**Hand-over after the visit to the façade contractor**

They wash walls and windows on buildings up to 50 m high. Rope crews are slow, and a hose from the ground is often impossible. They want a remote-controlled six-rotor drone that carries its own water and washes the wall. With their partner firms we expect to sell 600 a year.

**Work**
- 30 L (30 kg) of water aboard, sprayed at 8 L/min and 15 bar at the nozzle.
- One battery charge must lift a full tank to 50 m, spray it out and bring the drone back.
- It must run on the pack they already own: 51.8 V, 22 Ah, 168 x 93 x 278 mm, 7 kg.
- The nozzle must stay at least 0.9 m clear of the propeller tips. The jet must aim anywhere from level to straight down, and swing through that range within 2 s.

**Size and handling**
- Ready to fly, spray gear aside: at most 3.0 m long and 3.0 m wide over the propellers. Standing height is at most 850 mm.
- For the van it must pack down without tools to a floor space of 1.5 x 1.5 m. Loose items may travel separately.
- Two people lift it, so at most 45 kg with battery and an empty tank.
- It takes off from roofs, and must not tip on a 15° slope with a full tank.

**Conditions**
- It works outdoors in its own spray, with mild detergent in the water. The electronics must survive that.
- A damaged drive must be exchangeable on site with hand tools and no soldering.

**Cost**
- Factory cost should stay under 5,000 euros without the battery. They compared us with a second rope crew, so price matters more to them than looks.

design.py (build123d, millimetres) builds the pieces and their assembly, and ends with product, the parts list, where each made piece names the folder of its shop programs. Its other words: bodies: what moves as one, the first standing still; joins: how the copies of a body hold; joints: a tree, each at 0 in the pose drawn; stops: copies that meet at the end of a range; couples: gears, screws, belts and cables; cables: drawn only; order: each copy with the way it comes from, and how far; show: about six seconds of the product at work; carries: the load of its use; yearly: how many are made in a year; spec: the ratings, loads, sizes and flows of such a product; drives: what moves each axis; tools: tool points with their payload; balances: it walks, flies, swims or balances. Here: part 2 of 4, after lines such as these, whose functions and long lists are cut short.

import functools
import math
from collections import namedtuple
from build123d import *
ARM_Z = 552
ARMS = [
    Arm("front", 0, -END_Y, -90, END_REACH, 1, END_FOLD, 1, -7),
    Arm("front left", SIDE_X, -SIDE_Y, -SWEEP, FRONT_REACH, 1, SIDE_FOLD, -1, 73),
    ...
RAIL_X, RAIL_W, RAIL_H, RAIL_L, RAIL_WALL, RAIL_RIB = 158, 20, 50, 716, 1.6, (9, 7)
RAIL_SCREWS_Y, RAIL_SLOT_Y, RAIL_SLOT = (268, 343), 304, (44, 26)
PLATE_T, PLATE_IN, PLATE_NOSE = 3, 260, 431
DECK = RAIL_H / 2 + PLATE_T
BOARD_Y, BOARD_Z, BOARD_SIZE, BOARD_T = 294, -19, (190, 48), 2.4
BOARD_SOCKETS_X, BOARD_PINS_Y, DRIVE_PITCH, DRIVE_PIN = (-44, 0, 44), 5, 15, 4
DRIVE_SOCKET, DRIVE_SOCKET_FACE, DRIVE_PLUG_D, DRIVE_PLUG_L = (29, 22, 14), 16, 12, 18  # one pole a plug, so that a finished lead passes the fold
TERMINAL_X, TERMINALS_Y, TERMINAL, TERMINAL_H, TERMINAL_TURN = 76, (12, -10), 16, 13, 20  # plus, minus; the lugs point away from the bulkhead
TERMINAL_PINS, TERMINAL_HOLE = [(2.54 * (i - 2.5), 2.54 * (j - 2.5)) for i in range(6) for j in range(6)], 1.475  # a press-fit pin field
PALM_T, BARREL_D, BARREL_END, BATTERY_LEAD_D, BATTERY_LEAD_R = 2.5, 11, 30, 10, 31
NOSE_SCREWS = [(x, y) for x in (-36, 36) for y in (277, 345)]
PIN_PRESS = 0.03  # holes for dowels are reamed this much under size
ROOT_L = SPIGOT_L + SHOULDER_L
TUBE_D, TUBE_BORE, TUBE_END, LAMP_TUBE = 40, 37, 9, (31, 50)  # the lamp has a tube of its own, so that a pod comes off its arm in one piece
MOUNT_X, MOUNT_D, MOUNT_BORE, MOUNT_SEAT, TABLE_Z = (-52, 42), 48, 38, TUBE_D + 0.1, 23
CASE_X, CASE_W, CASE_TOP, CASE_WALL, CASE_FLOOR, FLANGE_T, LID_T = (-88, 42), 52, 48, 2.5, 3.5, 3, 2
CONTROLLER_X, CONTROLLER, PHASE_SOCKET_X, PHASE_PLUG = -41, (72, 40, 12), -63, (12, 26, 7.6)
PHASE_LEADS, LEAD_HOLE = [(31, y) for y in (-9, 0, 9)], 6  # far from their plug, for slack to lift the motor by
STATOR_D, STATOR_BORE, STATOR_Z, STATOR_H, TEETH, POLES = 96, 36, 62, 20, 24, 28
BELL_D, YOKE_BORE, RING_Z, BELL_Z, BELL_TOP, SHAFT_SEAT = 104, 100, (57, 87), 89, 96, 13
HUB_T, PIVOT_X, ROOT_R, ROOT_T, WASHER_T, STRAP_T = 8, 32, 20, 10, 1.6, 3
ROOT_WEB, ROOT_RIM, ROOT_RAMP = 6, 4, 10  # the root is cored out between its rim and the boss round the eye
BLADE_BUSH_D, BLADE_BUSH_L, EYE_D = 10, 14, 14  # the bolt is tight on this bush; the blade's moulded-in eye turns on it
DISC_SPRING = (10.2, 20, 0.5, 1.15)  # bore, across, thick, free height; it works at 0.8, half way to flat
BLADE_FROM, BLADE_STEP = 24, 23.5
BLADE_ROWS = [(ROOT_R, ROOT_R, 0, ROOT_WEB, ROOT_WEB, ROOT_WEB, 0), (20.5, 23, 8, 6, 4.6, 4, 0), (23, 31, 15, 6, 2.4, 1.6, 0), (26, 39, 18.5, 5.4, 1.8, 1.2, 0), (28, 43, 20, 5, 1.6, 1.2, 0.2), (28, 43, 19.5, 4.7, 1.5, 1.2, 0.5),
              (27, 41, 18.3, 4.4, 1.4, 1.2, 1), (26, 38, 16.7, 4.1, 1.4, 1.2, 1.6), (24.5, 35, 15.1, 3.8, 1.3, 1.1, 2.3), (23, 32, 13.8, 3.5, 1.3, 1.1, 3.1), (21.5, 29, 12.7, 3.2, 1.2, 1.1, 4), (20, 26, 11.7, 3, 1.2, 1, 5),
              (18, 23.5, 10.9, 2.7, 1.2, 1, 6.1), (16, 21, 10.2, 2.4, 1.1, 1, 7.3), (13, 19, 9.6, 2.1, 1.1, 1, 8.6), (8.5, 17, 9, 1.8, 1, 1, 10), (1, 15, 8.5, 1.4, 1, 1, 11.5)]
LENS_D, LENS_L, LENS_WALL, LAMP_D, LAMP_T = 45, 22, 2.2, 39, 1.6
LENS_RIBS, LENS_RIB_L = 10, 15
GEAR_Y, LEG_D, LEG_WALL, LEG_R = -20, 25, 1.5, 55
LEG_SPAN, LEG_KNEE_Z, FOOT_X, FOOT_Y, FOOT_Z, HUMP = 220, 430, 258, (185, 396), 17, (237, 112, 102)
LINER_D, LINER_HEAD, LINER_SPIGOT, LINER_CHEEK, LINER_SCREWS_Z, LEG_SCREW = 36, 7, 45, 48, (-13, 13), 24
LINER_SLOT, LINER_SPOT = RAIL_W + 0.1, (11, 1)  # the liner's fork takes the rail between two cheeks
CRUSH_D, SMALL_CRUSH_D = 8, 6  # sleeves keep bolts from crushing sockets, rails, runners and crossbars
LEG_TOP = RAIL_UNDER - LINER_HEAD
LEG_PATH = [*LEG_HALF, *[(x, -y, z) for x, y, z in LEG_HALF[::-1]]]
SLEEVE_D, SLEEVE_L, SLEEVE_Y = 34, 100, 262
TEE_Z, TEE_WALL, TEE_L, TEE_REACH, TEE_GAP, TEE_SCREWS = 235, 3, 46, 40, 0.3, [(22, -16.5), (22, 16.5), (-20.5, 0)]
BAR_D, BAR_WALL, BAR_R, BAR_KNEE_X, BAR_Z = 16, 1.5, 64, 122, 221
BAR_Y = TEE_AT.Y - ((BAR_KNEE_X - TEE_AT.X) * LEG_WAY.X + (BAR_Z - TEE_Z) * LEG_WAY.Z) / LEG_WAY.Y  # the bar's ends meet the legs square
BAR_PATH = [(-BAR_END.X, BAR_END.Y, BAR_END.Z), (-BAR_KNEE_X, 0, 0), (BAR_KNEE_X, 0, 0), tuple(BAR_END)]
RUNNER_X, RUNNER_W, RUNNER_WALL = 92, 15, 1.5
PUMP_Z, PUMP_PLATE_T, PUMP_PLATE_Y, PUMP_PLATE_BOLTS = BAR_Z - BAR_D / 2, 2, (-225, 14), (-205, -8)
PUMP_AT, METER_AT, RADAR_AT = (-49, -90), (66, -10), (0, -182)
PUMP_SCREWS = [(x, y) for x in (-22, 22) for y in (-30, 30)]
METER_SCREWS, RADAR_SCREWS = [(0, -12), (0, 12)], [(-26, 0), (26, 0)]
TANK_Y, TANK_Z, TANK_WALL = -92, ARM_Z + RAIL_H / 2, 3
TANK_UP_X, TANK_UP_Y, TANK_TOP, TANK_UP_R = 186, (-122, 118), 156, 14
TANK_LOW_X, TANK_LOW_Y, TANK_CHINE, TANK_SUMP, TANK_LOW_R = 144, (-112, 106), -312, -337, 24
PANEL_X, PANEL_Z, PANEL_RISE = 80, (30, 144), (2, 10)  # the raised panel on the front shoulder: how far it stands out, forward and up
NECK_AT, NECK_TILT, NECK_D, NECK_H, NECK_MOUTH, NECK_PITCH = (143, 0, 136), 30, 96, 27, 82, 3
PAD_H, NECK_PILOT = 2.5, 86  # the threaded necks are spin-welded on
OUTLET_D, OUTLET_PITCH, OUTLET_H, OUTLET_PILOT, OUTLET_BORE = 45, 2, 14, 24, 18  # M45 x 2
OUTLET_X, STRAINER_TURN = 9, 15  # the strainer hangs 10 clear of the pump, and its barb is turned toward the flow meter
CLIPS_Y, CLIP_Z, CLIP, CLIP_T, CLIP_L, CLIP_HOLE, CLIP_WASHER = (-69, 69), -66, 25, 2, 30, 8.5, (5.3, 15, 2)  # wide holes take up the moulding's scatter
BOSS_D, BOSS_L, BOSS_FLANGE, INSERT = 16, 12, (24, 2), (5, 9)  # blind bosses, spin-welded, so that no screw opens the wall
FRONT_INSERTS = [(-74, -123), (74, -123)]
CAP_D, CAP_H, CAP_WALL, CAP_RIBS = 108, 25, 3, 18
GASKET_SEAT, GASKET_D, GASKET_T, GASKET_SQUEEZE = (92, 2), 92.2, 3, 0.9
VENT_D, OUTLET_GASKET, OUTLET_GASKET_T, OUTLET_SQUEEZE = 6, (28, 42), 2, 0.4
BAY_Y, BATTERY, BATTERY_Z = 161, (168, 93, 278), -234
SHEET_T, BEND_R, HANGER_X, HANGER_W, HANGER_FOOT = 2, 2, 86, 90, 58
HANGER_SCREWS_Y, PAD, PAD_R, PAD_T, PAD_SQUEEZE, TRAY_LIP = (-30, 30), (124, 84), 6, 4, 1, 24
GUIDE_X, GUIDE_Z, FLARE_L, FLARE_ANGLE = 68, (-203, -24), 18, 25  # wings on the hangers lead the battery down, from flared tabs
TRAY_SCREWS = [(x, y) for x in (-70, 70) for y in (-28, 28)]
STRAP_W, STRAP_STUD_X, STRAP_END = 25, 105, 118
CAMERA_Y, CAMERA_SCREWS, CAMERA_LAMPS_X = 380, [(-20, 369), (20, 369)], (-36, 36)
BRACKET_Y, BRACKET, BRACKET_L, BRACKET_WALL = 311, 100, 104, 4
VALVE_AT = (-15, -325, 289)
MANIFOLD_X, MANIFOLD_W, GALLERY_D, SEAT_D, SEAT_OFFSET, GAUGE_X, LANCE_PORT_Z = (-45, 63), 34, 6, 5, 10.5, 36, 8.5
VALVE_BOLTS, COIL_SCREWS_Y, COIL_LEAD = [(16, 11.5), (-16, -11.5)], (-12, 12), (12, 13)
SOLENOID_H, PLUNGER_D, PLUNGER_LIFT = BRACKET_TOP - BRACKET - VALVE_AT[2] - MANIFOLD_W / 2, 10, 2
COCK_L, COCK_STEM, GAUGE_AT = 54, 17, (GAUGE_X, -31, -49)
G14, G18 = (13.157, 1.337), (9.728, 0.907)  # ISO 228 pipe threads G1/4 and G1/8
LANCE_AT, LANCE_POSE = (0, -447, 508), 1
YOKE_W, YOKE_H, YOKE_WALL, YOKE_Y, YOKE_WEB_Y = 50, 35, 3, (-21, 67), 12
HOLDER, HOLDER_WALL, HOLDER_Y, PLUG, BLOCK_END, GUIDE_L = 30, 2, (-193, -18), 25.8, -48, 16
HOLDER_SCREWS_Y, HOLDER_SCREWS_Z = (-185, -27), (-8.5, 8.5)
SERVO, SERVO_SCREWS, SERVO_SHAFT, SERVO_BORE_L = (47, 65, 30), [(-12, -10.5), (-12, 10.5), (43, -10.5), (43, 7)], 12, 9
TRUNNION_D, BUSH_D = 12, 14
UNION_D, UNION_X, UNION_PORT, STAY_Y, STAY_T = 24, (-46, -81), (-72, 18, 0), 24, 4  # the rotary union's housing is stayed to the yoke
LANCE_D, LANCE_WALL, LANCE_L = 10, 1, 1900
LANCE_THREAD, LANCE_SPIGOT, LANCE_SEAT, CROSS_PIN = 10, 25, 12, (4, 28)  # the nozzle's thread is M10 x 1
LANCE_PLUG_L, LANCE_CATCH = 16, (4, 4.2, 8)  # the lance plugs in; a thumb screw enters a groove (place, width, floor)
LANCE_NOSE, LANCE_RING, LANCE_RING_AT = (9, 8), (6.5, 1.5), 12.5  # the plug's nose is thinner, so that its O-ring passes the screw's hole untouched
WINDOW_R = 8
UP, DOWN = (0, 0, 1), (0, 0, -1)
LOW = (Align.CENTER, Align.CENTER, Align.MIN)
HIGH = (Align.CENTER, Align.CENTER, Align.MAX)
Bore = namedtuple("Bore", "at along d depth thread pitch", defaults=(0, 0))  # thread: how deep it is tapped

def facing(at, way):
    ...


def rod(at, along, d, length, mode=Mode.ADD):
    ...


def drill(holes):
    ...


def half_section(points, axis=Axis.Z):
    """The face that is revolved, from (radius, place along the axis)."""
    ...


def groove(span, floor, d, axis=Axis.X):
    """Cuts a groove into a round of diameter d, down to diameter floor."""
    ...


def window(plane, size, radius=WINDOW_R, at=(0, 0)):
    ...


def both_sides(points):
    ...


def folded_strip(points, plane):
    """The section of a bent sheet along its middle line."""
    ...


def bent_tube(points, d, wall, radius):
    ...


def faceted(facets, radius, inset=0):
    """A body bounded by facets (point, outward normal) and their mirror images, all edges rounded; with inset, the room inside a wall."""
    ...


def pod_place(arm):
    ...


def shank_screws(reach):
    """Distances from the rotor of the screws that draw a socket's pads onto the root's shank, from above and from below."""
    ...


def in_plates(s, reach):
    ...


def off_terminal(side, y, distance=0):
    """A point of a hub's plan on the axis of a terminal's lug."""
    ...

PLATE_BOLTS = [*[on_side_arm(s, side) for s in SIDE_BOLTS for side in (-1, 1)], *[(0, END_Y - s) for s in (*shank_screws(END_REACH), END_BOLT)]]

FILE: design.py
def make_blade_strap():
    with BuildPart() as strap:
        with BuildSketch():
            SlotCenterToCenter(2 * PIVOT_X, 26)
            with GridLocations(2 * PIVOT_X, 0, 2, 1):
                Circle(6.2 / 2, mode=Mode.SUBTRACT)
        extrude(amount=STRAP_T)
    return strap.part


def chord_point(k, y, hand):
    """The point at y (toward the leading edge) on the chord of the blade's row k."""
    return Vector(BLADE_FROM + k * BLADE_STEP, hand * y, y * math.tan(math.radians(BLADE_ROWS[k][2])) - BLADE_ROWS[k][6])


def blade_section(k, hand):
    lead, trail, _, thick, nose, tail, _ = BLADE_ROWS[k]
    front, crest, back = (chord_point(k, y, hand) for y in (lead, lead - 0.4 * (lead + trail), -trail))
    land = 0.6 * nose + 0.4 * tail
    skins = [[front + (0, 0, way * nose / 2), crest + (0, 0, way * (land / 2 + share * (thick - land))), back + (0, 0, way * tail / 2)] for way, share in ((1, 0.9), (-1, 0.1))]
    return Wire([Edge.make_spline(skins[0], parameters=[0, 0.35, 1]), Edge.make_line(skins[0][2], skins[1][2]), Edge.make_spline(skins[1][::-1], parameters=[0, 0.65, 1]), Edge.make_line(skins[1][0], skins[0][0])])


def make_blade(hand):
    with BuildPart() as blade:
        with BuildSketch():
            Circle(ROOT_R)
            Rectangle(BLADE_FROM, 2 * ROOT_R, align=(Align.MIN, Align.CENTER))
            Circle(EYE_D / 2, mode=Mode.SUBTRACT)
        extrude(amount=ROOT_T / 2, both=True)
        for way in (-1, 1):
            with BuildSketch(Plane.XY.offset(way * ROOT_WEB / 2)):
                with Locations((BLADE_FROM, 0)):
                    SlotCenterToCenter(2 * BLADE_FROM, 2 * (ROOT_R - ROOT_RIM))
                Circle(EYE_D / 2 + ROOT_RIM, mode=Mode.SUBTRACT)
            extrude(amount=way * (ROOT_T - ROOT_WEB) / 2, mode=Mode.SUBTRACT)
            with BuildSketch(Plane.XZ):
                Polygon((BLADE_FROM, way * ROOT_WEB / 2), (BLADE_FROM, way * ROOT_T / 2), (BLADE_FROM - ROOT_RAMP, way * ROOT_T / 2), align=None)
            extrude(amount=ROOT_R, both=True, mode=Mode.SUBTRACT)
        add(Solid.make_loft([blade_section(k, hand) for k in range(len(BLADE_ROWS))]))
    return blade.part


def make_left_blade():
    return make_blade(1)  # turns anticlockwise


def make_right_blade():
    return make_blade(-1)


LENS_LEDGE = LAMP_TUBE[1] - MOUNT_X[1] + LAMP_T
LENS_OUTSIDE = [(LENS_D / 2, 0), (LENS_D / 2 - 0.3, LENS_L - 6), (LENS_D / 2 - 4.5, LENS_L - 1), (0, LENS_L)]
LENS_INSIDE = [(TUBE_D / 2 + 0.2, 0), (TUBE_D / 2 + 0.05, LENS_LEDGE), (LAMP_D / 2 - 0.8, LENS_LEDGE), (LAMP_D / 2 - 0.9, LENS_L - 6), (LENS_D / 2 - 6, LENS_L - 1 - LENS_WALL), (0, LENS_L - LENS_WALL)]


def make_lamp_lens():
    with BuildPart() as lens:
        revolve(half_section([*LENS_OUTSIDE, *LENS_INSIDE[::-1]]))
        fillet([e for e in lens.edges().filter_by(GeomType.CIRCLE) if e.radius > LENS_D / 2 - 5 and e.center().Z > LENS_L - 7 and abs(e.radius - LAMP_D / 2 + 0.9) > 0.01], 3)
        with PolarLocations(LENS_D / 2 - 0.4, LENS_RIBS, start_angle=180 / LENS_RIBS):
            Cone(1.4, 0.9, LENS_RIB_L, align=LOW)
    return lens.part


def make_lamp_board():
    with BuildPart() as board:
        Cylinder(LAMP_D / 2, LAMP_T, align=LOW)
    return board.part


# ======== Landing gear and pump deck

LEG_HOLES = [Bore((RAIL_X - LEG_D / 2 - 1, way * LEG_SPAN, LEG_TOP - LEG_SCREW), (1, 0, 0), 5.5, LEG_D + 2) for way in (-1, 1)]
BAR_HOLES = [Bore((way * RUNNER_X, 0, BAR_D / 2), DOWN, SMALL_CRUSH_D + 0.2, BAR_D) for way in (-1, 1)]


def make_leg():
    with BuildPart() as leg:
        add(bent_tube(LEG_PATH, LEG_D, LEG_WALL, LEG_R))
        drill(LEG_HOLES)
    return leg.part


def make_crossbar():
    with BuildPart() as bar:
        add(bent_tube(BAR_PATH, BAR_D, BAR_WALL, BAR_R))
        drill(BAR_HOLES)
    return bar.part


def make_foot_sleeve():
    with BuildPart() as sleeve:
        Cylinder(SLEEVE_D / 2, SLEEVE_L)
        Cylinder(LEG_D / 2, SLEEVE_L, mode=Mode.SUBTRACT)
    return sleeve.part


LINER_R, LINER_END, LINER_BORE = LEG_D / 2 - LEG_WALL - 0.05, -LINER_HEAD - LINER_SPIGOT, (14, 42)
LINER_OUTSIDE = [(LINER_R - 1, LINER_END), (LINER_R, LINER_END + 1), (LINER_R, -LINER_HEAD), (LINER_D / 2 - 1, -LINER_HEAD), (LINER_D / 2, 1 - LINER_HEAD), (LINER_D / 2, LINER_CHEEK)]
LINER_SPOTS = [Bore((LINER_D / 2, 0, RAIL_H / 2 + z), (-1, 0, 0), *LINER_SPOT) for z in LINER_SCREWS_Z]
LINER_HOLES = [*[hole for z in LINER_SCREWS_Z for hole in (Bore((LINER_D / 2, 0, RAIL_H / 2 + z), (-1, 0, 0), 5.5, 9), Bore((-LINER_D / 2, 0, RAIL_H / 2 + z), (1, 0, 0), 5, 9, 9))],
               Bore((-LINER_R - 1, 0, -LINER_HEAD - LEG_SCREW), (1, 0, 0), 5.5, LEG_D)]


def make_leg_liner():
    with BuildPart() as liner:
        revolve(half_section([(0, LINER_END), *LINER_OUTSIDE, (0, LINER_CHEEK)]))
        Box(LINER_SLOT, LINER_D + 2, LINER_CHEEK, align=LOW, mode=Mode.SUBTRACT)
        drill([Bore((0, 0, LINER_END), UP, *LINER_BORE), *LINER_SPOTS, *LINER_HOLES])
    return liner.part


def tee_body(inset=0):
    """The tee's two barrels (leg along y, bar along x), or the two bores in them."""
    with BuildPart() as body:
        rod((0, -40, 0), (0, 1, 0), LEG_D + 2 * (TEE_WALL - inset), 80)
        rod((0, 0, 0), (1, 0, 0), BAR_D + 2 * (TEE_WALL - inset), 60)
    return body.part


def tee_outside():
    with BuildPart() as tee:
        add(tee_body())
        with BuildSketch(Plane.XY.offset(TEE_GAP)):
            with Locations((TEE_REACH, 0)):
                Rectangle(80, TEE_L, align=(Align.MAX, Align.CENTER))
        extrude(amount=20, taper=1.5, mode=Mode.INTERSECT)
        with BuildSketch(Plane.XY.offset(TEE_GAP)):
            for x, y in TEE_SCREWS:
                with Locations((x / 2, y)):
                    SlotCenterToCenter(abs(x), 12)
            with Locations((14, 0)):
                Rectangle(28, 33)
            with Locations(*TEE_SCREWS):
                Circle(4.5 / 2, mode=Mode.SUBTRACT)
        extrude(amount=TEE_WALL)
    return tee.part


def make_tee_half():
    with BuildPart() as tee:
        add(tee_outside())
        add(tee_body(TEE_WALL), mode=Mode.SUBTRACT)
    return tee.part


RUNNER_L, RUNNER_INSIDE = round(2 * BAR_Y) + 24, RUNNER_W - RUNNER_WALL
RUNNER_HOLES = [Bore((0, y, way * RUNNER_W / 2), (0, 0, -way), d, RUNNER_WALL + 1) for y in (-BAR_Y, *[y - GEAR_Y for y in PUMP_PLATE_BOLTS], BAR_Y)
                for way, d in ((1, SMALL_CRUSH_D + 0.2), (-1, 4.5))]  # the sleeves drop in and stand on the lower wall


def box_section(plane, size, wall):
    with BuildSketch(plane) as section:
        Rectangle(size, size)
        Rectangle(size - 2 * wall, size - 2 * wall, mode=Mode.SUBTRACT)
    return section.sketch


def make_runner():
    with BuildPart() as runner:
        extrude(box_section(Plane.XZ, RUNNER_W, RUNNER_WALL), RUNNER_L / 2, both=True)
        drill(RUNNER_HOLES)
    return runner.part


DECK_SCREWS = [(at[0] + x, at[1] + y) for at, places in ((PUMP_AT, PUMP_SCREWS), (METER_AT, METER_SCREWS), (RADAR_AT, RADAR_SCREWS)) for x, y in places]
DECK_BOLTS = [(side * RUNNER_X, y) for side in (-1, 1) for y in PUMP_PLATE_BOLTS]


def make_pump_plate():
    with BuildPart() as plate:
        with BuildSketch():
            with Locations((0, sum(PUMP_PLATE_Y) / 2)):
                RectangleRounded(2 * RUNNER_X + RUNNER_W, PUMP_PLATE_Y[1] - PUMP_PLATE_Y[0], 6)
            with Locations((28, TANK_Y)):  # the strainer passes here
                RectangleRounded(96, 48, 16, mode=Mode.SUBTRACT)
            with Locations((-62, -178), (62, -182), (-12, -24)):
                RectangleRounded(36, 48, 8, mode=Mode.SUBTRACT)
            with Locations(*DECK_SCREWS, *DECK_BOLTS):
                Circle(4.5 / 2, mode=Mode.SUBTRACT)
        extrude(amount=PUMP_PLATE_T)
    return plate.part


# ======== Tank

NECKS = [Pos(side * NECK_AT[0], 0, NECK_AT[2]) * Rot(0, side * NECK_TILT, 0) for side in (-1, 1)]
NECK_MOUTHS = [Bore(tuple((neck * Pos(0, 0, PAD_H)).position), tuple(-Plane(neck).z_dir), NECK_PILOT, 14) for neck in NECKS]
BOSS_HOLES = [*[Bore((side * TANK_LOW_X, y, CLIP_Z), (-side, 0, 0), BOSS_D, 6) for side in (-1, 1) for y in CLIPS_Y], *[Bore((x, TANK_LOW_Y[0], z), (0, 1, 0), BOSS_D, 6) for x, z in FRONT_INSERTS]]
TANK_HOLES = [*BOSS_HOLES, Bore((OUTLET_X, 0, TANK_SUMP), UP, OUTLET_PILOT, 6)]


@functools.cache
def tank_body(inset=0):
    (front, back), (low_front, low_back), tilt = TANK_UP_Y, TANK_LOW_Y, math.radians(NECK_TILT)
    upper = [((0, 0, 0), DOWN), ((0, 0, TANK_TOP), UP), ((TANK_UP_X, 0, 0), (1, 0, 0)), (NECK_AT, (math.sin(tilt), 0, math.cos(tilt))), ((0, front, 0), (0, -1, 0)), ((0, back, 0), (0, 1, 0)),
             ((0, front, 94), (0, -4, 3)), ((0, back, 124), (0, 1, 1)), ((TANK_UP_X, front + 26, 0), (1, -1, 0)), ((TANK_UP_X, back - 12, 0), (1, 1, 0))]
    lower = [((0, 0, 60), UP), ((0, 0, TANK_SUMP), DOWN), ((TANK_LOW_X, 0, 0), (1, 0, 0)), ((0, low_front, 0), (0, -1, 0)), ((0, low_back, 0), (0, 1, 0)), ((TANK_LOW_X, 0, TANK_CHINE), (1, 0, -4))]
    panel = [((0, 0, PANEL_Z[0]), DOWN), ((0, 0, PANEL_Z[1]), UP), ((0, front - PANEL_RISE[0], 0), (0, -1, 0)), ((0, front, 94 + PANEL_RISE[1]), (0, -4, 3)), ((0, 0, 0), (0, 1, 0)),
             ((PANEL_X, 0, PANEL_Z[1]), (1, 0, 1)), ((TANK_LOW_X - 10, 0, 0), (1, 0, 0))]
    with BuildPart() as body:
        add(faceted(upper, TANK_UP_R, inset))
        add(faceted(lower, TANK_LOW_R, inset))
        fillet(body.edges(Select.NEW), 2 + inset)
        add(faceted(panel, TANK_UP_R, inset))
        for neck in NECKS:
            add(neck * neck_pad(inset))
        with Locations((0, low_front - 62, -190)):  # a stiffening flute down the front
            add(flute(70 + inset, 60), mode=Mode.SUBTRACT)
    return body.part


def neck_pad(inset):
    rim, shift = NECK_D / 2 + 3 - inset, inset * math.tan(math.pi / 8)
    with BuildPart() as pad:
        revolve(half_section([(0, -12), (rim, -12), (rim, PAD_H - 3 - shift), (NECK_D / 2 - shift, PAD_H - inset), (0, PAD_H - inset)]))
    return pad.part


def flute(radius, length):
    with BuildPart() as tool:
        with BuildSketch(Plane.XZ):
            SlotCenterToCenter(length, 2 * radius, rotation=90)
            split(bisect_by=Plane.YZ)
        revolve()
    return tool.part


def make_tank():
    with BuildPart() as tank:
        add(tank_body())
        add(tank_body(TANK_WALL), mode=Mode.SUBTRACT)
        drill([*NECK_MOUTHS, *TANK_HOLES])
    return tank.part


NECK_OUTSIDE = [(NECK_PILOT / 2 - 0.5, PAD_H - TANK_WALL), (NECK_PILOT / 2 - 0.1, PAD_H - 2), (NECK_PILOT / 2 - 0.1, PAD_H), (NECK_D / 2 - 1, PAD_H), (NECK_D / 2, PAD_H + 1), (NECK_D / 2, NECK_H - 1.5), (NECK_D / 2 - 1.5, NECK_H)]
OUTLET_OUTSIDE = [(OUTLET_D / 2 - 1, -OUTLET_H), (OUTLET_D / 2, 1 - OUTLET_H), (OUTLET_D / 2, -6), (21, -6), (21, -3), (27, -3), (27, 0), (OUTLET_PILOT / 2 - 0.1, 0), (OUTLET_PILOT / 2 - 0.1, TANK_WALL)]


def make_filler_neck():
    with BuildPart() as neck:
        revolve(half_section([(NECK_MOUTH / 2, NECK_OUTSIDE[0][1]), *NECK_OUTSIDE, (NECK_MOUTH / 2, NECK_H)]))
    return neck.part


def make_outlet_boss():
    with BuildPart() as boss:
        revolve(half_section([(OUTLET_BORE / 2, -OUTLET_H), *OUTLET_OUTSIDE, (OUTLET_BORE / 2, TANK_WALL)]))
    return boss.part


BOSS_OUTSIDE = [(BOSS_D / 2 - 0.6, -BOSS_L), (BOSS_D / 2 - 0.1, 0.5 - BOSS_L), (BOSS_D / 2 - 0.1, 0), (BOSS_FLANGE[0] / 2, 0), (BOSS_FLANGE[0] / 2, BOSS_FLANGE[1])]
BOSS_BORE = Bore((0, 0, BOSS_FLANGE[1]), DOWN, INSERT[0] + 1, INSERT[1] + 1.5)


def make_tank_boss():
    with BuildPart() as boss:
        revolve(half_section([(0, -BOSS_L), *BOSS_OUTSIDE, (0, BOSS_FLANGE[1])]))
        drill([BOSS_BORE])
    return boss.part


CAP_MOUTH = CAP_WALL - CAP_H


def cap_body():
    with BuildPart() as cap:
        with Locations((0, 0, CAP_MOUTH)):
            Cone(NECK_D / 2 + 2.8, NECK_D / 2 + 2, CAP_H, align=LOW)
        fillet(cap.edges().sort_by(Axis.Z)[-1], 2.5)
        with BuildSketch(Plane.XY.offset(CAP_MOUTH)):
            with PolarLocations(CAP_D / 2 - 3, CAP_RIBS):
                RectangleRounded(6, 3.4, 1.2)
        extrude(amount=CAP_H - 3, taper=1)
        rod((0, 0, 0), UP, VENT_D, CAP_WALL, Mode.SUBTRACT)  # for the vent valve
    return cap.part


def make_tank_cap():
    with BuildPart() as cap:
        add(cap_body())
        drill([Bore((0, 0, 0), DOWN, *GASKET_SEAT), Bore((0, 0, -GASKET_SEAT[1]), DOWN, NECK_D, CAP_H)])
    return cap.part


def make_cap_gasket():
    with BuildPart() as gasket:
        Cylinder(GASKET_D / 2, GASKET_T, align=HIGH)
        Cylinder(NECK_MOUTH / 2, GASKET_T, align=HIGH, mode=Mode.SUBTRACT)
    return gasket.part


CLIP_X = TANK_LOW_X + BOSS_FLANGE[1]
CLIP_HOLES = [Bore((RAIL_X - CLIP_X, 0, 0), DOWN, CLIP_HOLE, CLIP_T), Bore((0, 0, CLIP_Z + RAIL_H), (1, 0, 0), CLIP_HOLE, CLIP_T)]


def make_tank_clip():
    with BuildPart() as clip:
        with BuildSketch(Plane.XZ):
            Rectangle(CLIP, CLIP_T, align=(Align.MIN, Align.MAX))
            Rectangle(CLIP_T, CLIP, align=(Align.MIN, Align.MAX))
        extrude(amount=CLIP_L / 2, both=True)
        drill(CLIP_HOLES)
    return clip.part


# ======== Battery bay

TRAY_Z = BATTERY_Z + PAD_SQUEEZE - PAD_T - SHEET_T
HANGER_LINE = [(RAIL_X + RAIL_W / 2, SHEET_T / 2), (HANGER_X + SHEET_T / 2, SHEET_T / 2), (HANGER_X + SHEET_T / 2, TRAY_Z - SHEET_T / 2), (HANGER_FOOT, TRAY_Z - SHEET_T / 2)]
HANGER_WINDOWS, HANGER_WINDOW = (-68, -176), (68, 90)
STUD_HOLE = Bore((STRAP_STUD_X, 0, SHEET_T), DOWN, 5, SHEET_T)
HANGER_TOP_HOLES = [Bore((RAIL_X, y, 0), UP, 5.5, SHEET_T) for y in HANGER_SCREWS_Y]
HANGER_FOOT_HOLES = [Bore((x, y, TRAY_Z), DOWN, 4.5, SHEET_T) for x, y in TRAY_SCREWS if x > 0]
TRAY_W, TRAY_HALF = 2 * HANGER_X - 8, BATTERY[1] / 2 + 0.5 + SHEET_T / 2
GUIDE_HALF = [(HANGER_X + SHEET_T / 2, 0), (HANGER_X + SHEET_T / 2, TRAY_HALF), (GUIDE_X, TRAY_HALF)]
FLARE_W, FLARE_BEND = 14, GUIDE_Z[1] + 3
FLARE_LINE = [(TRAY_HALF, GUIDE_Z[1]), (TRAY_HALF, FLARE_BEND), (TRAY_HALF + FLARE_L * math.sin(math.radians(FLARE_ANGLE)), FLARE_BEND + FLARE_L * math.cos(math.radians(FLARE_ANGLE)))]


def make_battery_hanger():
    with BuildPart() as hanger:
        extrude(folded_strip(HANGER_LINE, Plane.XZ), HANGER_W / 2, both=True)
        for way in (-1, 1):
            extrude(folded_strip([(x, way * y) for x, y in GUIDE_HALF], Plane.XY.offset(GUIDE_Z[0])), GUIDE_Z[1] - GUIDE_Z[0], dir=UP)
            extrude(folded_strip([(way * y, z) for y, z in FLARE_LINE], Plane.YZ.offset(GUIDE_X)), FLARE_W, dir=(1, 0, 0))
        with BuildSketch(Plane.YZ.offset(HANGER_X)):
            with Locations(*[(0, z) for z in HANGER_WINDOWS]):
                RectangleRounded(*HANGER_WINDOW, WINDOW_R)
        extrude(amount=SHEET_T, mode=Mode.SUBTRACT)
        drill([STUD_HOLE, *HANGER_TOP_HOLES, *HANGER_FOOT_HOLES])
    return hanger.part


TRAY_LINE = [(-TRAY_HALF, TRAY_LIP), (-TRAY_HALF, SHEET_T / 2), (TRAY_HALF, SHEET_T / 2), (TRAY_HALF, TRAY_LIP)]
TRAY_HOLES = [Bore((x, y, SHEET_T), DOWN, 4, SHEET_T) for x, y in TRAY_SCREWS]  # for press-in studs, whose heads lie flush under the battery


def make_battery_tray():
    with BuildPart() as tray:
        extrude(folded_strip(TRAY_LINE, Plane.YZ), TRAY_W / 2, both=True)
        drill(TRAY_HOLES)
    return tray.part


def make_battery_pad():
    with BuildPart() as pad:
        with BuildSketch():
            RectangleRounded(*PAD, PAD_R)
        extrude(amount=PAD_T)
    return pad.part


STRAP_TOP, STRAP_LEG = BATTERY_Z + BATTERY[2] + SHEET_T / 2, BATTERY[0] / 2 + 1 + SHEET_T / 2
STRAP_HALF = [(STRAP_END, 1.5 * SHEET_T), (STRAP_LEG, 1.5 * SHEET_T), (STRAP_LEG, STRAP_TOP)]
STRAP_HOLES = [Bore((side * STRAP_STUD_X, 0, SHEET_T), UP, 6, SHEET_T) for side in (1, -1)]


def make_battery_strap():
    with BuildPart() as strap:
        extrude(folded_strip(both_sides(STRAP_HALF), Plane.XZ), STRAP_W / 2, both=True)
        drill(STRAP_HOLES)
    return strap.part


# ======== Valve set and lance

BRACKET_WINDOW, BRACKET_HATCH = (82, 80), (52, 72)
COIL_AT = (VALVE_AT[0], VALVE_AT[1] + BRACKET_Y)
BRACKET_HOLES = [
    *[Bore((x, BRACKET_Y - y, BRACKET / 2), DOWN, 4, BRACKET_WALL, BRACKET_WALL) for x, y in NOSE_SCREWS],
    *[Bore((COIL_AT[0], COIL_AT[1] + y, -BRACKET / 2), UP, 4.5, BRACKET_WALL) for y in COIL_SCREWS_Y],
    Bore((COIL_AT[0] + COIL_LEAD[0], COIL_AT[1] + COIL_LEAD[1], -BRACKET / 2), UP, LEAD_HOLE, BRACKET_WALL),
]


def make_valve_bracket():
    with BuildPart() as bracket:
        extrude(box_section(Plane.XZ, BRACKET, BRACKET_WALL), BRACKET_L / 2, both=True)
        extrude(window(Plane.YZ, BRACKET_WINDOW), BRACKET, both=True, mode=Mode.SUBTRACT)
        extrude(window(Plane.XY, BRACKET_HATCH), BRACKET, mode=Mode.SUBTRACT)
        drill(BRACKET_HOLES)
    return bracket.part


FACE = MANIFOLD_W / 2
GAUGE_PORT, LANCE_PORT = (GAUGE_X, -FACE, 0), (-SEAT_OFFSET, FACE, LANCE_PORT_Z)
MANIFOLD_HOLES = [
    *[hole for x, way in zip(MANIFOLD_X, (1, -1)) for hole in (Bore((x, 0, 0), (way, 0, 0), G14[0], 14, 11.5, G14[1]), Bore((x, 0, 0), (way, 0, 0), GALLERY_D, abs(x)))],  # from the cock through to the relief valve
    Bore((0, 0, FACE), DOWN, SEAT_D, FACE),  # up to the valve's seat
    Bore((-SEAT_OFFSET, 0, FACE), DOWN, SEAT_D, FACE - LANCE_PORT_Z),  # down from the valve to the lance port, above the gallery
    *[hole for at, way, past in ((GAUGE_PORT, 1, 0), (LANCE_PORT, -1, 4)) for hole in (Bore(at, (0, way, 0), G18[0], 10, 8.5, G18[1]), Bore(at, (0, way, 0), SEAT_D, FACE + past))],
    *[Bore((x, y, FACE), DOWN, 4.5, MANIFOLD_W) for x, y in VALVE_BOLTS],
]


def make_manifold():
    with BuildPart() as manifold:
        with Locations((sum(MANIFOLD_X) / 2, 0, 0)):
            Box(MANIFOLD_X[1] - MANIFOLD_X[0], MANIFOLD_W, MANIFOLD_W)
        drill(MANIFOLD_HOLES)
    return manifold.part


YOKE_TOP, YOKE_SIDE = ARM_Z - DECK - LANCE_AT[2], YOKE_W / 2
YOKE_BOLTS = PLATE_BOLTS[-3:-1]
YOKE_HOLES = [*[Bore((0, -y - LANCE_AT[1], YOKE_TOP), DOWN, 6.6, YOKE_WALL) for _, y in YOKE_BOLTS], *[Bore((YOKE_SIDE, y, z), (-1, 0, 0), 3, YOKE_WALL + 2, YOKE_WALL + 1) for y, z in SERVO_SCREWS],
              Bore((YOKE_SIDE, 0, 0), (-1, 0, 0), BUSH_D, YOKE_W), Bore((-YOKE_SIDE, STAY_Y, 0), (1, 0, 0), 4, YOKE_WALL + 3, YOKE_WALL + 2)]


def yoke_notch():
    return window(Plane.XY, (YOKE_W - 2 * YOKE_WALL, 50), 4.5, (0, YOKE_WEB_Y - 25))


def make_lance_yoke():
    with BuildPart() as yoke:
        with BuildSketch(Plane.XZ.offset(-YOKE_Y[1])):
            with Locations((0, YOKE_TOP)):
                Rectangle(YOKE_W, YOKE_H, align=(Align.CENTER, Align.MAX))
            with Locations((0, YOKE_TOP - YOKE_WALL)):
                Rectangle(YOKE_W - 2 * YOKE_WALL, YOKE_H, align=(Align.CENTER, Align.MAX), mode=Mode.SUBTRACT)
        extrude(amount=YOKE_Y[1] - YOKE_Y[0])
        extrude(yoke_notch(), YOKE_TOP, mode=Mode.SUBTRACT)
        drill(YOKE_HOLES)
    return yoke.part


def plug_holes(y):
    return [Bore((PLUG / 2, y, z), (-1, 0, 0), 3, PLUG, PLUG) for z in HOLDER_SCREWS_Z]


GUIDE_BORE = LANCE_D + 0.2
CROSS_PIN_HOLE = Bore((HOLDER / 2 - SERVO_BORE_L / 2, 0, -HOLDER / 2), UP, CROSS_PIN[0] - PIN_PRESS, HOLDER)
LANCE_SOCKET = Bore((0, BLOCK_END, 0), (0, 1, 0), GUIDE_BORE, LANCE_SEAT + LANCE_PLUG_L - LANCE_NOSE[1])  # it takes the bending off the plug
PLUG_SOCKET = Bore((0, BLOCK_END + LANCE_SOCKET.depth, 0), (0, 1, 0), LANCE_NOSE[0], LANCE_NOSE[1] + 1)
LANCE_LEAD_IN = GUIDE_BORE / 2 / math.tan(math.radians(59))  # the drill's point leads the O-ring into its seat
THUMB_Y = BLOCK_END + LANCE_SEAT + LANCE_CATCH[0]
BLOCK_HOLES = [
    Bore((-HOLDER / 2, 0, 0), (1, 0, 0), 10, 11, 9.5, 1), Bore((-HOLDER / 2, 0, 0), (1, 0, 0), 6, HOLDER / 2 + 3),
    Bore((0, BLOCK_END, 0), (0, 1, 0), 5, -BLOCK_END), Bore((0, THUMB_Y, -PLUG / 2), UP, 4, 13, 10),
    *plug_holes(HOLDER_SCREWS_Y[1]),
]


def block_sketch():
    with BuildSketch(Plane.YZ) as side:
        Circle(HOLDER / 2)
        Rectangle(-HOLDER_Y[1], HOLDER, align=(Align.MAX, Align.CENTER))
    return side.sketch


def plug_sketch(y):
    with BuildSketch(Plane.XZ.offset(-y)) as plug:
        RectangleRounded(PLUG, PLUG, 2)
    return plug.sketch


def make_lance_block():
    with BuildPart() as block:
        extrude(block_sketch(), HOLDER / 2, both=True)
        extrude(plug_sketch(HOLDER_Y[1]), HOLDER_Y[1] - BLOCK_END)
        drill([Bore((HOLDER / 2, 0, 0), (-1, 0, 0), SERVO_SHAFT, SERVO_BORE_L), CROSS_PIN_HOLE, LANCE_SOCKET, PLUG_SOCKET, *BLOCK_HOLES])
        with Locations(facing(PLUG_SOCKET.at, PLUG_SOCKET.along)):
            Cone(GUIDE_BORE / 2, 0, LANCE_LEAD_IN, align=LOW, mode=Mode.SUBTRACT)
    return block.part


HOLDER_HOLES = [*[Bore((HOLDER / 2, y, z), (-1, 0, 0), 3.4, HOLDER) for y in HOLDER_SCREWS_Y for z in HOLDER_SCREWS_Z], Bore((0, THUMB_Y, -HOLDER / 2), UP, 4.5, HOLDER_WALL)]


def make_lance_holder():
    with BuildPart() as holder:
        extrude(box_section(Plane.XZ.offset(-HOLDER_Y[1]), HOLDER, HOLDER_WALL), HOLDER_Y[1] - HOLDER_Y[0])
        drill(HOLDER_HOLES)
    return holder.part


def make_lance_guide():
    with BuildPart() as guide:
        extrude(plug_sketch(0), GUIDE_L / 2, both=True)
        drill([Bore((0, -GUIDE_L / 2, 0), (0, 1, 0), GUIDE_BORE, GUIDE_L), *plug_holes(0)])
    return guide.part


TRUNNION_BORE, TRUNNION_NUT, TRUNNION_FLATS = 5, (12, 24), 15
TRUNNION_OUTSIDE = [(4.4, -8), (5, -7.4), (5, -2), (4.3, -2), (4.3, 0), (TRUNNION_D / 2 - 0.03, 0), (TRUNNION_D / 2 - 0.03, TRUNNION_NUT[0]), (9, TRUNNION_NUT[0]), (9, TRUNNION_NUT[1])]
TRUNNION_PORT = Bore((0, 0, TRUNNION_NUT[1]), DOWN, G18[0], 10, 8.5, G18[1])


def make_trunnion():
    with BuildPart() as trunnion:
        revolve(half_section([(TRUNNION_BORE / 2, TRUNNION_OUTSIDE[0][1]), *TRUNNION_OUTSIDE, (TRUNNION_BORE / 2, TRUNNION_NUT[1])]))
        with Locations((0, 0, TRUNNION_NUT[0] + 4)):
            with GridLocations(TRUNNION_FLATS + 4, 0, 2, 1):
                Box(4, 20, 20, align=LOW, mode=Mode.SUBTRACT)
        drill([TRUNNION_PORT])
    return trunnion.part

END_R = LANCE_D / 2 - LANCE_WALL - 0.05
END_OUTSIDE = [(END_R - 0.5, LANCE_SPIGOT), (END_R, LANCE_SPIGOT - 0.5), (END_R, 0), (4.5, 0), (LANCE_D / 2, -0.5), (LANCE_D / 2, -LANCE_THREAD)]


def make_lance_end():
    with BuildPart() as end:
        revolve(half_section([(TRUNNION_BORE / 2, LANCE_SPIGOT), *END_OUTSIDE, (TRUNNION_BORE / 2, -LANCE_THREAD)]))
    return end.part


LANCE_NOSE_R, LANCE_STEP = LANCE_NOSE[0] / 2 - 0.03, LANCE_NOSE[1] - LANCE_PLUG_L
LANCE_PLUG_OUTSIDE = [*END_OUTSIDE[:3], (LANCE_D / 2, 0), (LANCE_D / 2, LANCE_STEP), (LANCE_NOSE_R, LANCE_STEP - 0.3), (LANCE_NOSE_R, 0.5 - LANCE_PLUG_L), (LANCE_NOSE_R - 0.5, -LANCE_PLUG_L)]
LANCE_PLUG_GROOVES = [((-at - width / 2, -at + width / 2), floor) for at, width, floor in (LANCE_CATCH, (LANCE_RING_AT, 2, LANCE_RING[0]))]


def make_lance_plug():
    with BuildPart() as plug:
        revolve(half_section([(TRUNNION_BORE / 2, LANCE_SPIGOT), *LANCE_PLUG_OUTSIDE, (TRUNNION_BORE / 2, -LANCE_PLUG_L)]))
        for span, floor in LANCE_PLUG_GROOVES:
            groove(span, floor, LANCE_D, Axis.Z)
    return plug.part


# ======== Standard parts

CAP_HEADS = {3: (5.5, 3, 2.5), 4: (7, 4, 3), 5: (8.5, 5, 4), 6: (10, 6, 5)}  # ISO 4762: across, high, key
BUTTON_HEADS = {3: (5.7, 1.65, 2), 4: (7.6, 2.2, 2.5), 5: (9.5, 2.75, 3), 6: (10.5, 3.3, 4), 8: (14, 4.4, 5)}  # ISO 7380
LOCK_NUTS = {4: (7, 3.2, 5), 5: (8, 4.7, 6.2), 6: (10, 5.2, 7)}  # ISO 10511: across flats, steel, overall


def hexagon(at, along, flats, length, mode=Mode.ADD):
    with BuildSketch(Plane(origin=at, z_dir=along)) as section:
        RegularPolygon(flats / 2, 6, major_radius=False)
    extrude(section.sketch, length, mode=mode)


@functools.cache
def make_screw(d, length, head="cap"):
    across, high, key = (CAP_HEADS if head == "cap" else BUTTON_HEADS)[d]
    crown = {"cap": [(d / 2, 0), (across / 2, 0), (across / 2, high), (0, high)],
             "button": [(d / 2, 0), (across / 2, 0), (across / 2, 0.15 * high), (0.42 * across, 0.55 * high), (0.68 * key, high), (0, high)],
             "sunk": [(d / 2, -0.62 * d), (1.12 * d, 0), (0, 0)]}[head]
    with BuildPart() as screw:
        revolve(half_section([(0, -length), (d / 2, -length), *crown]))
        hexagon((0, 0, crown[-1][1]), DOWN, key, 0.55 * high, Mode.SUBTRACT)
    return screw.part


@functools.cache
def make_nut(d):
    flats, steel, high = LOCK_NUTS[d]
    with BuildPart() as nut:
        hexagon((0, 0, 0), UP, flats, steel)
        Cylinder(0.46 * flats, high, align=LOW)
        Cylinder(d / 2, high, align=LOW, mode=Mode.SUBTRACT)
    return nut.part


@functools.cache
def make_turned(*points):
    with BuildPart() as part:
        revolve(half_section(points))
    return part.part


def make_ring(bore, d, high):
    return make_turned((bore / 2, 0), (d / 2, 0), (d / 2, high), (bore / 2, high))


def make_pin(d, length):
    return make_turned((0, 0), (d / 2 - 0.6, 0), (d / 2, 0.6), (d / 2, length - 0.6), (d / 2 - 0.6, length), (0, length))


def make_set_screw(d, length):
    with BuildPart() as screw:
        Cylinder(d / 2, length, align=HIGH)
        hexagon((0, 0, 0), DOWN, d / 2, 1.5, Mode.SUBTRACT)
    return screw.part


def make_blade_eye():
    return make_ring(BLADE_BUSH_D + 0.1, EYE_D, ROOT_T)


def make_disc_spring():
    bore, d, thick, high = DISC_SPRING
    return make_turned((d / 2, 0), (d / 2, thick), (bore / 2, high), (bore / 2, high - thick))


def make_grommet(bore, hole):
    seat, lip = hole / 2, hole / 2 + 2
    return make_turned((bore / 2, -1.5), (lip, -1.5), (lip, 0), (seat, 0), (seat, PLATE_T), (lip, PLATE_T), (lip, PLATE_T + 1.5), (bore / 2, PLATE_T + 1.5))


def make_lead_bush(length):
    grip = LEAD_HOLE / 2 + 0.15
    return make_turned((2.1, 1), (4, 1), (4, 0), (grip, 0), (grip, -length), (2.1, -length))


def make_edge_trim():
    with BuildPart() as trim:
        for start, length, more in ((-1.5, 1.5, 3), (0, RAIL_WALL, 0), (RAIL_WALL, 1.5, 2)):
            extrude(window(Plane.YZ.offset(start), [v + more for v in RAIL_SLOT], WINDOW_R + more / 2), length)
        extrude(window(Plane.YZ, [v - 3 for v in RAIL_SLOT], WINDOW_R - 1.5), 5, both=True, mode=Mode.SUBTRACT)
    return trim.part


def make_o_ring(bore, cord):
    with BuildPart() as ring:
        Torus((bore + cord) / 2, cord / 2)
    return ring.part


# ======== Bought units

def make_stator():
    with BuildPart() as stator:
        with BuildSketch(Plane.XY.offset(STATOR_Z)):
            Circle(STATOR_D / 2)
            Circle(STATOR_D / 2 - 1.5, mode=Mode.SUBTRACT)
            with PolarLocations(STATOR_D / 2, TEETH, start_angle=180 / TEETH):
                Rectangle(6, 2, mode=Mode.SUBTRACT)
            Circle(29)
            Circle(STATOR_BORE / 2, mode=Mode.SUBTRACT)
        extrude(amount=STATOR_H)
        with BuildSketch(Plane.XY.offset(STATOR_Z - 3)):  # the wound teeth
            with PolarLocations(0, TEETH):
                Polygon((28, -3.2), (45, -5.2), (45.5, -2), (47, -2), (47, 2), (45.5, 2), (45, 5.2), (28, 3.2), align=None)
        extrude(amount=STATOR_H + 6)
    return stator.part


def make_magnet_ring():
    with BuildPart() as ring:
        with BuildSketch(Plane.XY.offset(RING_Z[0])):
            Circle(BELL_D / 2)
            Circle(YOKE_BORE / 2, mode=Mode.SUBTRACT)
        extrude(amount=RING_Z[1] - RING_Z[0])
        with Locations((0, 0, STATOR_Z)):
            with PolarLocations(STATOR_D / 2 + 0.5, POLES):
                Box(1.8, 9, STATOR_H, align=(Align.MIN, Align.CENTER, Align.MIN))
    return ring.part


@functools.cache
def make_module(length, width, high, taps=()):
    """A cased electronic unit that stands on z = 0; taps: its M4 holes in that face."""
    with BuildPart() as module:
        with BuildSketch():
            RectangleRounded(length, width, 4)
        extrude(amount=high)
        chamfer(module.edges().group_by(Axis.Z)[-1], 1)
        drill([Bore((x, y, 0), UP, 4, 8, 8) for x, y in taps])
    return module.part


def make_drive_socket():
    with BuildPart() as socket:
        with Locations((0, DRIVE_SOCKET_FACE, 0)):
            Box(*DRIVE_SOCKET, align=(Align.CENTER, Align.MAX, Align.MIN))
        drill([Bore((way * DRIVE_PITCH / 2, DRIVE_SOCKET_FACE, DRIVE_SOCKET[2] / 2), (0, -1, 0), 10, 12) for way in (-1, 1)])
    return socket.part


def make_drive_plug():
    return make_turned((0, -11.5), (4.5, -11.5), (5.02, -11), (5.02, 0), (DRIVE_PLUG_D / 2, 0), (DRIVE_PLUG_D / 2, DRIVE_PLUG_L - 4), (4, DRIVE_PLUG_L), (0, DRIVE_PLUG_L))


def make_terminal():  # its square pins are drawn round
    with BuildPart() as terminal:
        Box(TERMINAL, TERMINAL, TERMINAL_H, align=LOW)
        with Locations(*TERMINAL_PINS):
            Cylinder(1.5 / 2, 3.5, align=HIGH)
        drill([Bore((0, 0, TERMINAL_H), DOWN, 8, 12, 12)])
    return terminal.part


def make_cable_lug():
    with BuildPart() as lug:
        with BuildSketch():
            Circle(TERMINAL / 2 - 0.5)
            Rectangle(15, BARREL_D, align=(Align.MIN, Align.CENTER))
            Circle(8.4 / 2, mode=Mode.SUBTRACT)
        extrude(amount=PALM_T)
        rod((12, 0, BARREL_D / 2), (1, 0, 0), BARREL_D, BARREL_END - 12)
    return lug.part


def make_terminal_cap():
    with BuildPart() as cap:
        with Locations((0, 0, 1)):
            Box(TERMINAL + 3, TERMINAL + 3, TERMINAL_H + 8, align=LOW)
        chamfer(cap.edges().group_by(Axis.Z)[-1], 1)
        Box(TERMINAL - 0.4, TERMINAL - 0.4, TERMINAL_H + 7.5, align=LOW, mode=Mode.SUBTRACT)
        Box(TERMINAL, BARREL_D + 0.4, TERMINAL_H + PALM_T + 0.2, align=(Align.MIN, Align.CENTER, Align.MIN), mode=Mode.SUBTRACT)
    return cap.part


CONTROLLER_Z = TABLE_Z + CASE_FLOOR
PHASE_Z = CONTROLLER_Z + CONTROLLER[2] + 4


def phase_prongs(d, length, mode=Mode.ADD):
    for _, y in PHASE_LEADS:
        rod((PHASE_SOCKET_X, y, PHASE_Z), (-1, 0, 0), d, length, mode)


def make_motor_controller():
    with BuildPart() as controller:
        with Locations((CONTROLLER_X, 0, CONTROLLER_Z)):
            add(make_module(*CONTROLLER))
        with Locations((PHASE_SOCKET_X, 0, CONTROLLER_Z)):
            Box(12, PHASE_PLUG[1] + 2, CONTROLLER[2] + 8, align=(Align.MAX, Align.CENTER, Align.MIN))
        phase_prongs(5.5, 10, Mode.SUBTRACT)
    return controller.part


def make_phase_plug():
    with BuildPart() as plug:
        with Locations((PHASE_SOCKET_X, 0, PHASE_Z)):
            Box(*PHASE_PLUG, align=(Align.MIN, Align.CENTER, Align.CENTER))
        phase_prongs(5.54, 9)
    return plug.part


def make_antenna():
    return make_turned((0, 9), (3, 9), (3, 0), (5, 0), (5, -22), (4, -26), (3.5, -126), (2, -129), (0, -129))


def make_battery():
    wide, deep, high = BATTERY
    with BuildPart() as battery:
        Box(wide, deep, high, align=LOW)
        fillet(battery.edges(), 5)
        with Locations(*[(0, way * (STRAP_W / 2 + 3.5), high) for way in (-1, 1)]):  # ribs beside the strap
            Box(wide - 20, 6, 3, align=LOW)
        with Locations(*[(0, way * deep / 2, high - 30) for way in (-1, 1)]):  # grips
            Box(90, 20, 24, mode=Mode.SUBTRACT)
    return battery.part


def make_battery_plug():
    with BuildPart() as plug:
        with BuildSketch():
            RectangleRounded(18, 32, 7)
        extrude(amount=-PLUG_L)
        chamfer(plug.edges().group_by(Axis.Z)[-1], 2.5)
    return plug.part


def make_camera():
    with BuildPart() as camera:
        with BuildSketch(Plane.XZ.offset(-CAMERA_Y)):
            with Locations((0, -13)):
                SlotOverall(98, 26)
        extrude(amount=15, both=True)
        rod((0, CAMERA_Y + 15, -13), (0, 1, 0), 16, 4)
        drill([Bore((x, CAMERA_Y + 15, -13), (0, -1, 0), 18, 2) for x in CAMERA_LAMPS_X])
        drill([Bore((x, y, 0), DOWN, 3, 7, 7) for x, y in CAMERA_SCREWS])
    return camera.part


def barb(at, along, d=10, length=14):
    with Locations(facing(at, along)):
        Cylinder(d / 2 - 0.5, length, align=LOW)
        with Locations((0, 0, length)):
            Cone(d / 2, d / 2 - 0.8, 5, align=HIGH)


PUMP_INLET, PUMP_OUTLET = (0, 95, -25), (35, 72, -44)
HEAD_Y, HEAD_SCREWS = (45, 95), [(x, z) for x in (-24, 24) for z in (-15, -55)]


def make_pump_motor():
    with BuildPart() as motor:
        Box(64, 2 * HEAD_Y[0], 88, align=HIGH)
        fillet(motor.edges().filter_by(Axis.Y).group_by(Axis.Z)[0], 12)
        chamfer(motor.edges().group_by(Axis.Y)[0], 2)
        drill([*[Bore((x, y, 0), DOWN, 4, 9, 9) for x, y in PUMP_SCREWS], *[Bore((x, HEAD_Y[0], z), (0, -1, 0), 4, 12, 12) for x, z in HEAD_SCREWS]])
    return motor.part


def make_pump_head():
    with BuildPart() as head:
        with Locations((0, sum(HEAD_Y) / 2, -4)):
            Box(70, HEAD_Y[1] - HEAD_Y[0], 60, align=HIGH)
        fillet(head.edges().filter_by(Axis.Y), 9)
        drill([Bore((x, HEAD_Y[0], z), (0, 1, 0), 4.5, HEAD_Y[1] - HEAD_Y[0]) for x, z in HEAD_SCREWS])
        barb(PUMP_INLET, (0, 1, 0))
        drill([Bore(PUMP_OUTLET, (-1, 0, 0), G14[0], 11)])
        hexagon((12, PUMP_OUTLET[1], -64), DOWN, 19, 7)  # the unloader, which leads the flow back to the inlet
        rod((12, PUMP_OUTLET[1], -64), DOWN, 14, 18)
        rod((-13, PUMP_OUTLET[1], -64), DOWN, 20, 12)  # the pressure switch
    return head.part


def make_flow_meter():
    with BuildPart() as meter:
        Box(34, 40, 36, align=HIGH)
        fillet(meter.edges().filter_by(Axis.Z), 6)
        for way in (-1, 1):
            barb((0, way * 20, PUMP_INLET[2]), (0, way, 0))
        drill([Bore((x, y, 0), DOWN, 4, 8, 8) for x, y in METER_SCREWS])
    return meter.part


STRAINER_Z = TANK_Z + TANK_SUMP - OUTLET_H - OUTLET_GASKET_T + OUTLET_SQUEEZE
STRAINER_BARB_Z = PUMP_Z + PUMP_INLET[2] - STRAINER_Z
DRAIN_D, DRAIN_Z = 20, (-116, -126)  # the drain cap's thread, M20 x 1.5


def make_strainer():
    with BuildPart() as strainer:
        revolve(half_section([(21.5, 0), (21.5, -3), (16, -3), (16, -112), (12, -116), *[(DRAIN_D / 2, z) for z in DRAIN_Z], (8, DRAIN_Z[1]), (8, -108), (13, -104), (13, 0)]))
        barb((14, 0, STRAINER_BARB_Z), (1, 0, 0), length=16)
        rod((0, 0, STRAINER_BARB_Z), (1, 0, 0), 7, 31, Mode.SUBTRACT)
    return strainer.part


def make_strainer_nut():  # a union nut: the strainer's barb is set before it is tightened
    with BuildPart() as nut:
        revolve(half_section([(OUTLET_D / 2, 10), (27, 10), (27, -6), (16.5, -6), (16.5, -3), (OUTLET_D / 2, -3)]))
        with PolarLocations(30, 12):
            Cylinder(4, 30, mode=Mode.SUBTRACT)
    return nut.part


def make_vent_valve():
    seat = VENT_D / 2
    return make_turned((1.5, CAP_WALL + 1), (4.5, CAP_WALL + 1), (4.5, CAP_WALL), (seat, CAP_WALL), (seat, 0), (seat + 0.6, 0), (seat - 0.5, -3), (1, -10), (0, -10), (1.5, -2))


def make_hose_clamp():  # a hose's end and its clamp are drawn as one
    with BuildPart() as clamp:
        revolve(half_section([(4.5, 1), (6, 1), (6, 3), (6.6, 3), (6.6, 9), (6, 9), (6, 14), (4.5, 14)]))
    return clamp.part


def make_drain_cap():
    return make_turned((0, DRAIN_Z[1] - 1), (DRAIN_D / 2, DRAIN_Z[1] - 1), (DRAIN_D / 2, DRAIN_Z[0]), (12, DRAIN_Z[0]), (13, -119), (13, -150), (9, -157), (0, -157))


COIL_TOP = FACE + SOLENOID_H


def make_solenoid():
    with BuildPart() as solenoid:
        with Locations((0, 0, FACE)):
            Box(52, 44, 18, align=LOW)
            Box(44, 42, SOLENOID_H, align=LOW)
        chamfer(solenoid.edges().filter_by(Axis.Z), 4)
        drill([Bore((0, 0, FACE), UP, 27, 5), Bore((0, 0, FACE), UP, PLUNGER_D + 0.2, 36 + PLUNGER_LIFT)])
        drill([*[Bore((x, y, FACE), UP, 4, 9, 9) for x, y in VALVE_BOLTS], *[Bore((0, y, COIL_TOP), DOWN, 4, 9, 9) for y in COIL_SCREWS_Y]])
    return solenoid.part


def make_relief_valve():
    with BuildPart() as valve:
        revolve(half_section([(2.5, -9), (G14[0] / 2, -9), (G14[0] / 2, 0), (12, 0), (12, 4), (19, 6), (19, 32), (14, 33), (14, 37), (17, 38), (17, 62), (14, 65), (0, 65), (0, 2), (2.5, 2)]))
        with Locations((0, 0, 50)):
            with PolarLocations(18, 10):
                Cylinder(2.5, 24, mode=Mode.SUBTRACT)
    return valve.part


def make_cock_body():
    with BuildPart() as cock:
        rod((-9, 0, 0), (1, 0, 0), G14[0], 9)
        rod((0, 0, 0), (1, 0, 0), 24, COCK_L - 14)
        hexagon((COCK_L - 20, 0, 0), (1, 0, 0), 28, 20)
        rod((COCK_STEM, 0, -13), UP, 20, 29)
        drill([Bore((-9, 0, 0), (1, 0, 0), GALLERY_D, COCK_L + 9), Bore((COCK_L, 0, 0), (-1, 0, 0), G14[0], 11), Bore((COCK_STEM, 0, 16), DOWN, 12.1, 26)])
    return cock.part


def make_cock_plug():
    with BuildPart() as plug:
        rod((COCK_STEM, 0, -10), UP, 12, 27)
        with BuildSketch(Plane.XZ):
            with Locations((COCK_STEM, 29)):
                RectangleRounded(17, 25, 4)
        extrude(amount=4, both=True)
        rod((0, 0, 0), (1, 0, 0), GALLERY_D, 40, Mode.SUBTRACT)
    return plug.part


def make_hose_end(thread, flats, d, length):  # its hexagon and thread swivel on the crimped tail, and are drawn as one with it
    with BuildPart() as end:
        revolve(half_section([(0, -7), (thread / 2, -7), (thread / 2, 7), (d / 2, 8), (d / 2, length - 5), (d / 2 - 3, length), (0, length)]))
        hexagon((0, 0, 0), UP, flats, 6)
        rod((0, 0, -7), UP, 5, length + 7, Mode.SUBTRACT)
    return end.part


UNION_FACE = -HOLDER / 2 - TRUNNION_NUT[1]


def make_union_stem():
    with BuildPart() as stem:
        rod((UNION_FACE, 0, 0), (1, 0, 0), G18[0], 7)
        hexagon((UNION_FACE, 0, 0), (-1, 0, 0), 14, 6)
        rod((UNION_FACE, 0, 0), (-1, 0, 0), 10, 27)
        rod((UNION_FACE + 7, 0, 0), (-1, 0, 0), TRUNNION_BORE, 34, Mode.SUBTRACT)
    return stem.part


def make_union_housing():
    with BuildPart() as housing:
        rod((UNION_X[0], 0, 0), (-1, 0, 0), UNION_D, UNION_X[0] - UNION_X[1])
        rod(UNION_PORT, (0, -1, 0), 16, UNION_PORT[1])
        with BuildSketch(Plane.YZ.offset(UNION_X[0])):
            with Locations((STAY_Y / 2, 0)):
                SlotCenterToCenter(STAY_Y, 12)
        extrude(amount=-STAY_T)
        drill([Bore((UNION_X[0], 0, 0), (-1, 0, 0), 10.06, 30), Bore(UNION_PORT, (0, -1, 0), G18[0], 8.5), Bore(UNION_PORT, (0, -1, 0), TRUNNION_BORE, UNION_PORT[1]),
               Bore((UNION_X[0], STAY_Y, 0), (-1, 0, 0), 4.5, STAY_T)])
    return housing.part


def make_gauge():
    x, y, z = GAUGE_AT
    with BuildPart() as gauge:
        rod((x, 7 - FACE, 0), (0, -1, 0), G18[0], 7)
        with Locations((x, -FACE, 0)):
            Box(16, 22, 16, align=(Align.CENTER, Align.MAX, Align.CENTER))
        hexagon((x, y, -8), DOWN, 14, 22)
        rod((x, y + 10, z), (0, -1, 0), 44, 22)
        drill([Bore((x, y - 12, z), (0, 1, 0), 39, 3), Bore((x, 7 - FACE, 0), (0, -1, 0), 3, 16)])
    return gauge.part


def make_gauge_dial():
    with BuildPart() as dial:
        Cylinder(39 / 2, 1, align=LOW)
        with Locations((0, 0, 1)):
            with PolarLocations(15.5, 11, start_angle=-45, angular_range=270, endpoint=True):
                Box(4, 0.8, 0.6, mode=Mode.SUBTRACT)
            Cylinder(2, 1.2, align=LOW)
            Box(13, 1, 1, rotation=(0, 0, 225), align=(Align.MIN, Align.CENTER, Align.MIN))
    return dial.part


def make_servo_case():
    with BuildPart() as case:
        with Locations((YOKE_SIDE, -17, 0)):
            Box(*SERVO, align=(Align.MIN, Align.MIN, Align.CENTER))
        fillet(case.edges().filter_by(Axis.X), 3)
        drill([Bore((YOKE_SIDE, 0, 0), (1, 0, 0), SERVO_SHAFT + 0.1, 16), *[Bore((YOKE_SIDE, y, z), (1, 0, 0), 3.3, SERVO[0]) for y, z in SERVO_SCREWS]])
    return case.part


def make_servo_shaft():
    with BuildPart() as shaft:
        rod((YOKE_SIDE + 16, 0, 0), (-1, 0, 0), SERVO_SHAFT, YOKE_SIDE + 16 - HOLDER / 2 + SERVO_BORE_L)
        drill([CROSS_PIN_HOLE._replace(d=CROSS_PIN[0])])
    return shaft.part


def make_nozzle():
    with BuildPart() as nozzle:
        hexagon((0, 0, -LANCE_THREAD), UP, 16, 16)
        Cylinder(7, 22, align=LOW)
        drill([Bore((0, 0, -LANCE_THREAD), UP, LANCE_D, LANCE_THREAD), Bore((0, 0, 0), UP, 6, 17), Bore((0, 0, 0), UP, 1.9, 22)])
        with Locations((0, 0, 22)):
            Box(20, 2, 4, mode=Mode.SUBTRACT)
    return nozzle.part


# ======== Where the pieces stand

TURN = Rot(0, 0, 180)
HUBS = [Pos(0, 0, ARM_Z) * TURN, Pos(0, 0, ARM_Z)]  # front, rear
PODS = [pod_place(arm) for arm in ARMS]
FOLDS = [pod * Pos(-arm.reach, 0, 0) * Rot(90 - 90 * arm.side, 0, 0) for pod, arm in zip(PODS, ARMS)]
SOCKETS = [pod * Pos(-arm.reach - ROOT_L, 0, 0) for pod, arm in zip(PODS, ARMS)]
ROTORS = [Pos(arm.x, arm.y, ARM_Z) * Rot(0, 0, arm.blades) for arm in ARMS]
PIVOTS = [rotor * Rot(0, 0, turn) * Pos(PIVOT_X, 0, 0) for rotor in ROTORS for turn in (0, 180)]
BOARDS = [hub * Pos(0, BOARD_Y, BOARD_Z) for hub in HUBS]
TERMINALS = [hub * Pos(*off_terminal(side, y), BOARD_Z + BOARD_T) * Rot(0, 0, 90 - side * (90 - TERMINAL_TURN)) for hub in HUBS for side in (-1, 1) for y in TERMINALS_Y]
LUGS = [at * Pos(0, 0, TERMINAL_H) for at in (*TERMINALS[:2], *TERMINALS[4:])]  # the front board has no battery leads
SHANKS = [(pod * Pos(-s, 0, 0), arm, in_plates(s, arm.reach)) for pod, arm in zip(PODS, ARMS) for s in shank_screws(arm.reach)]
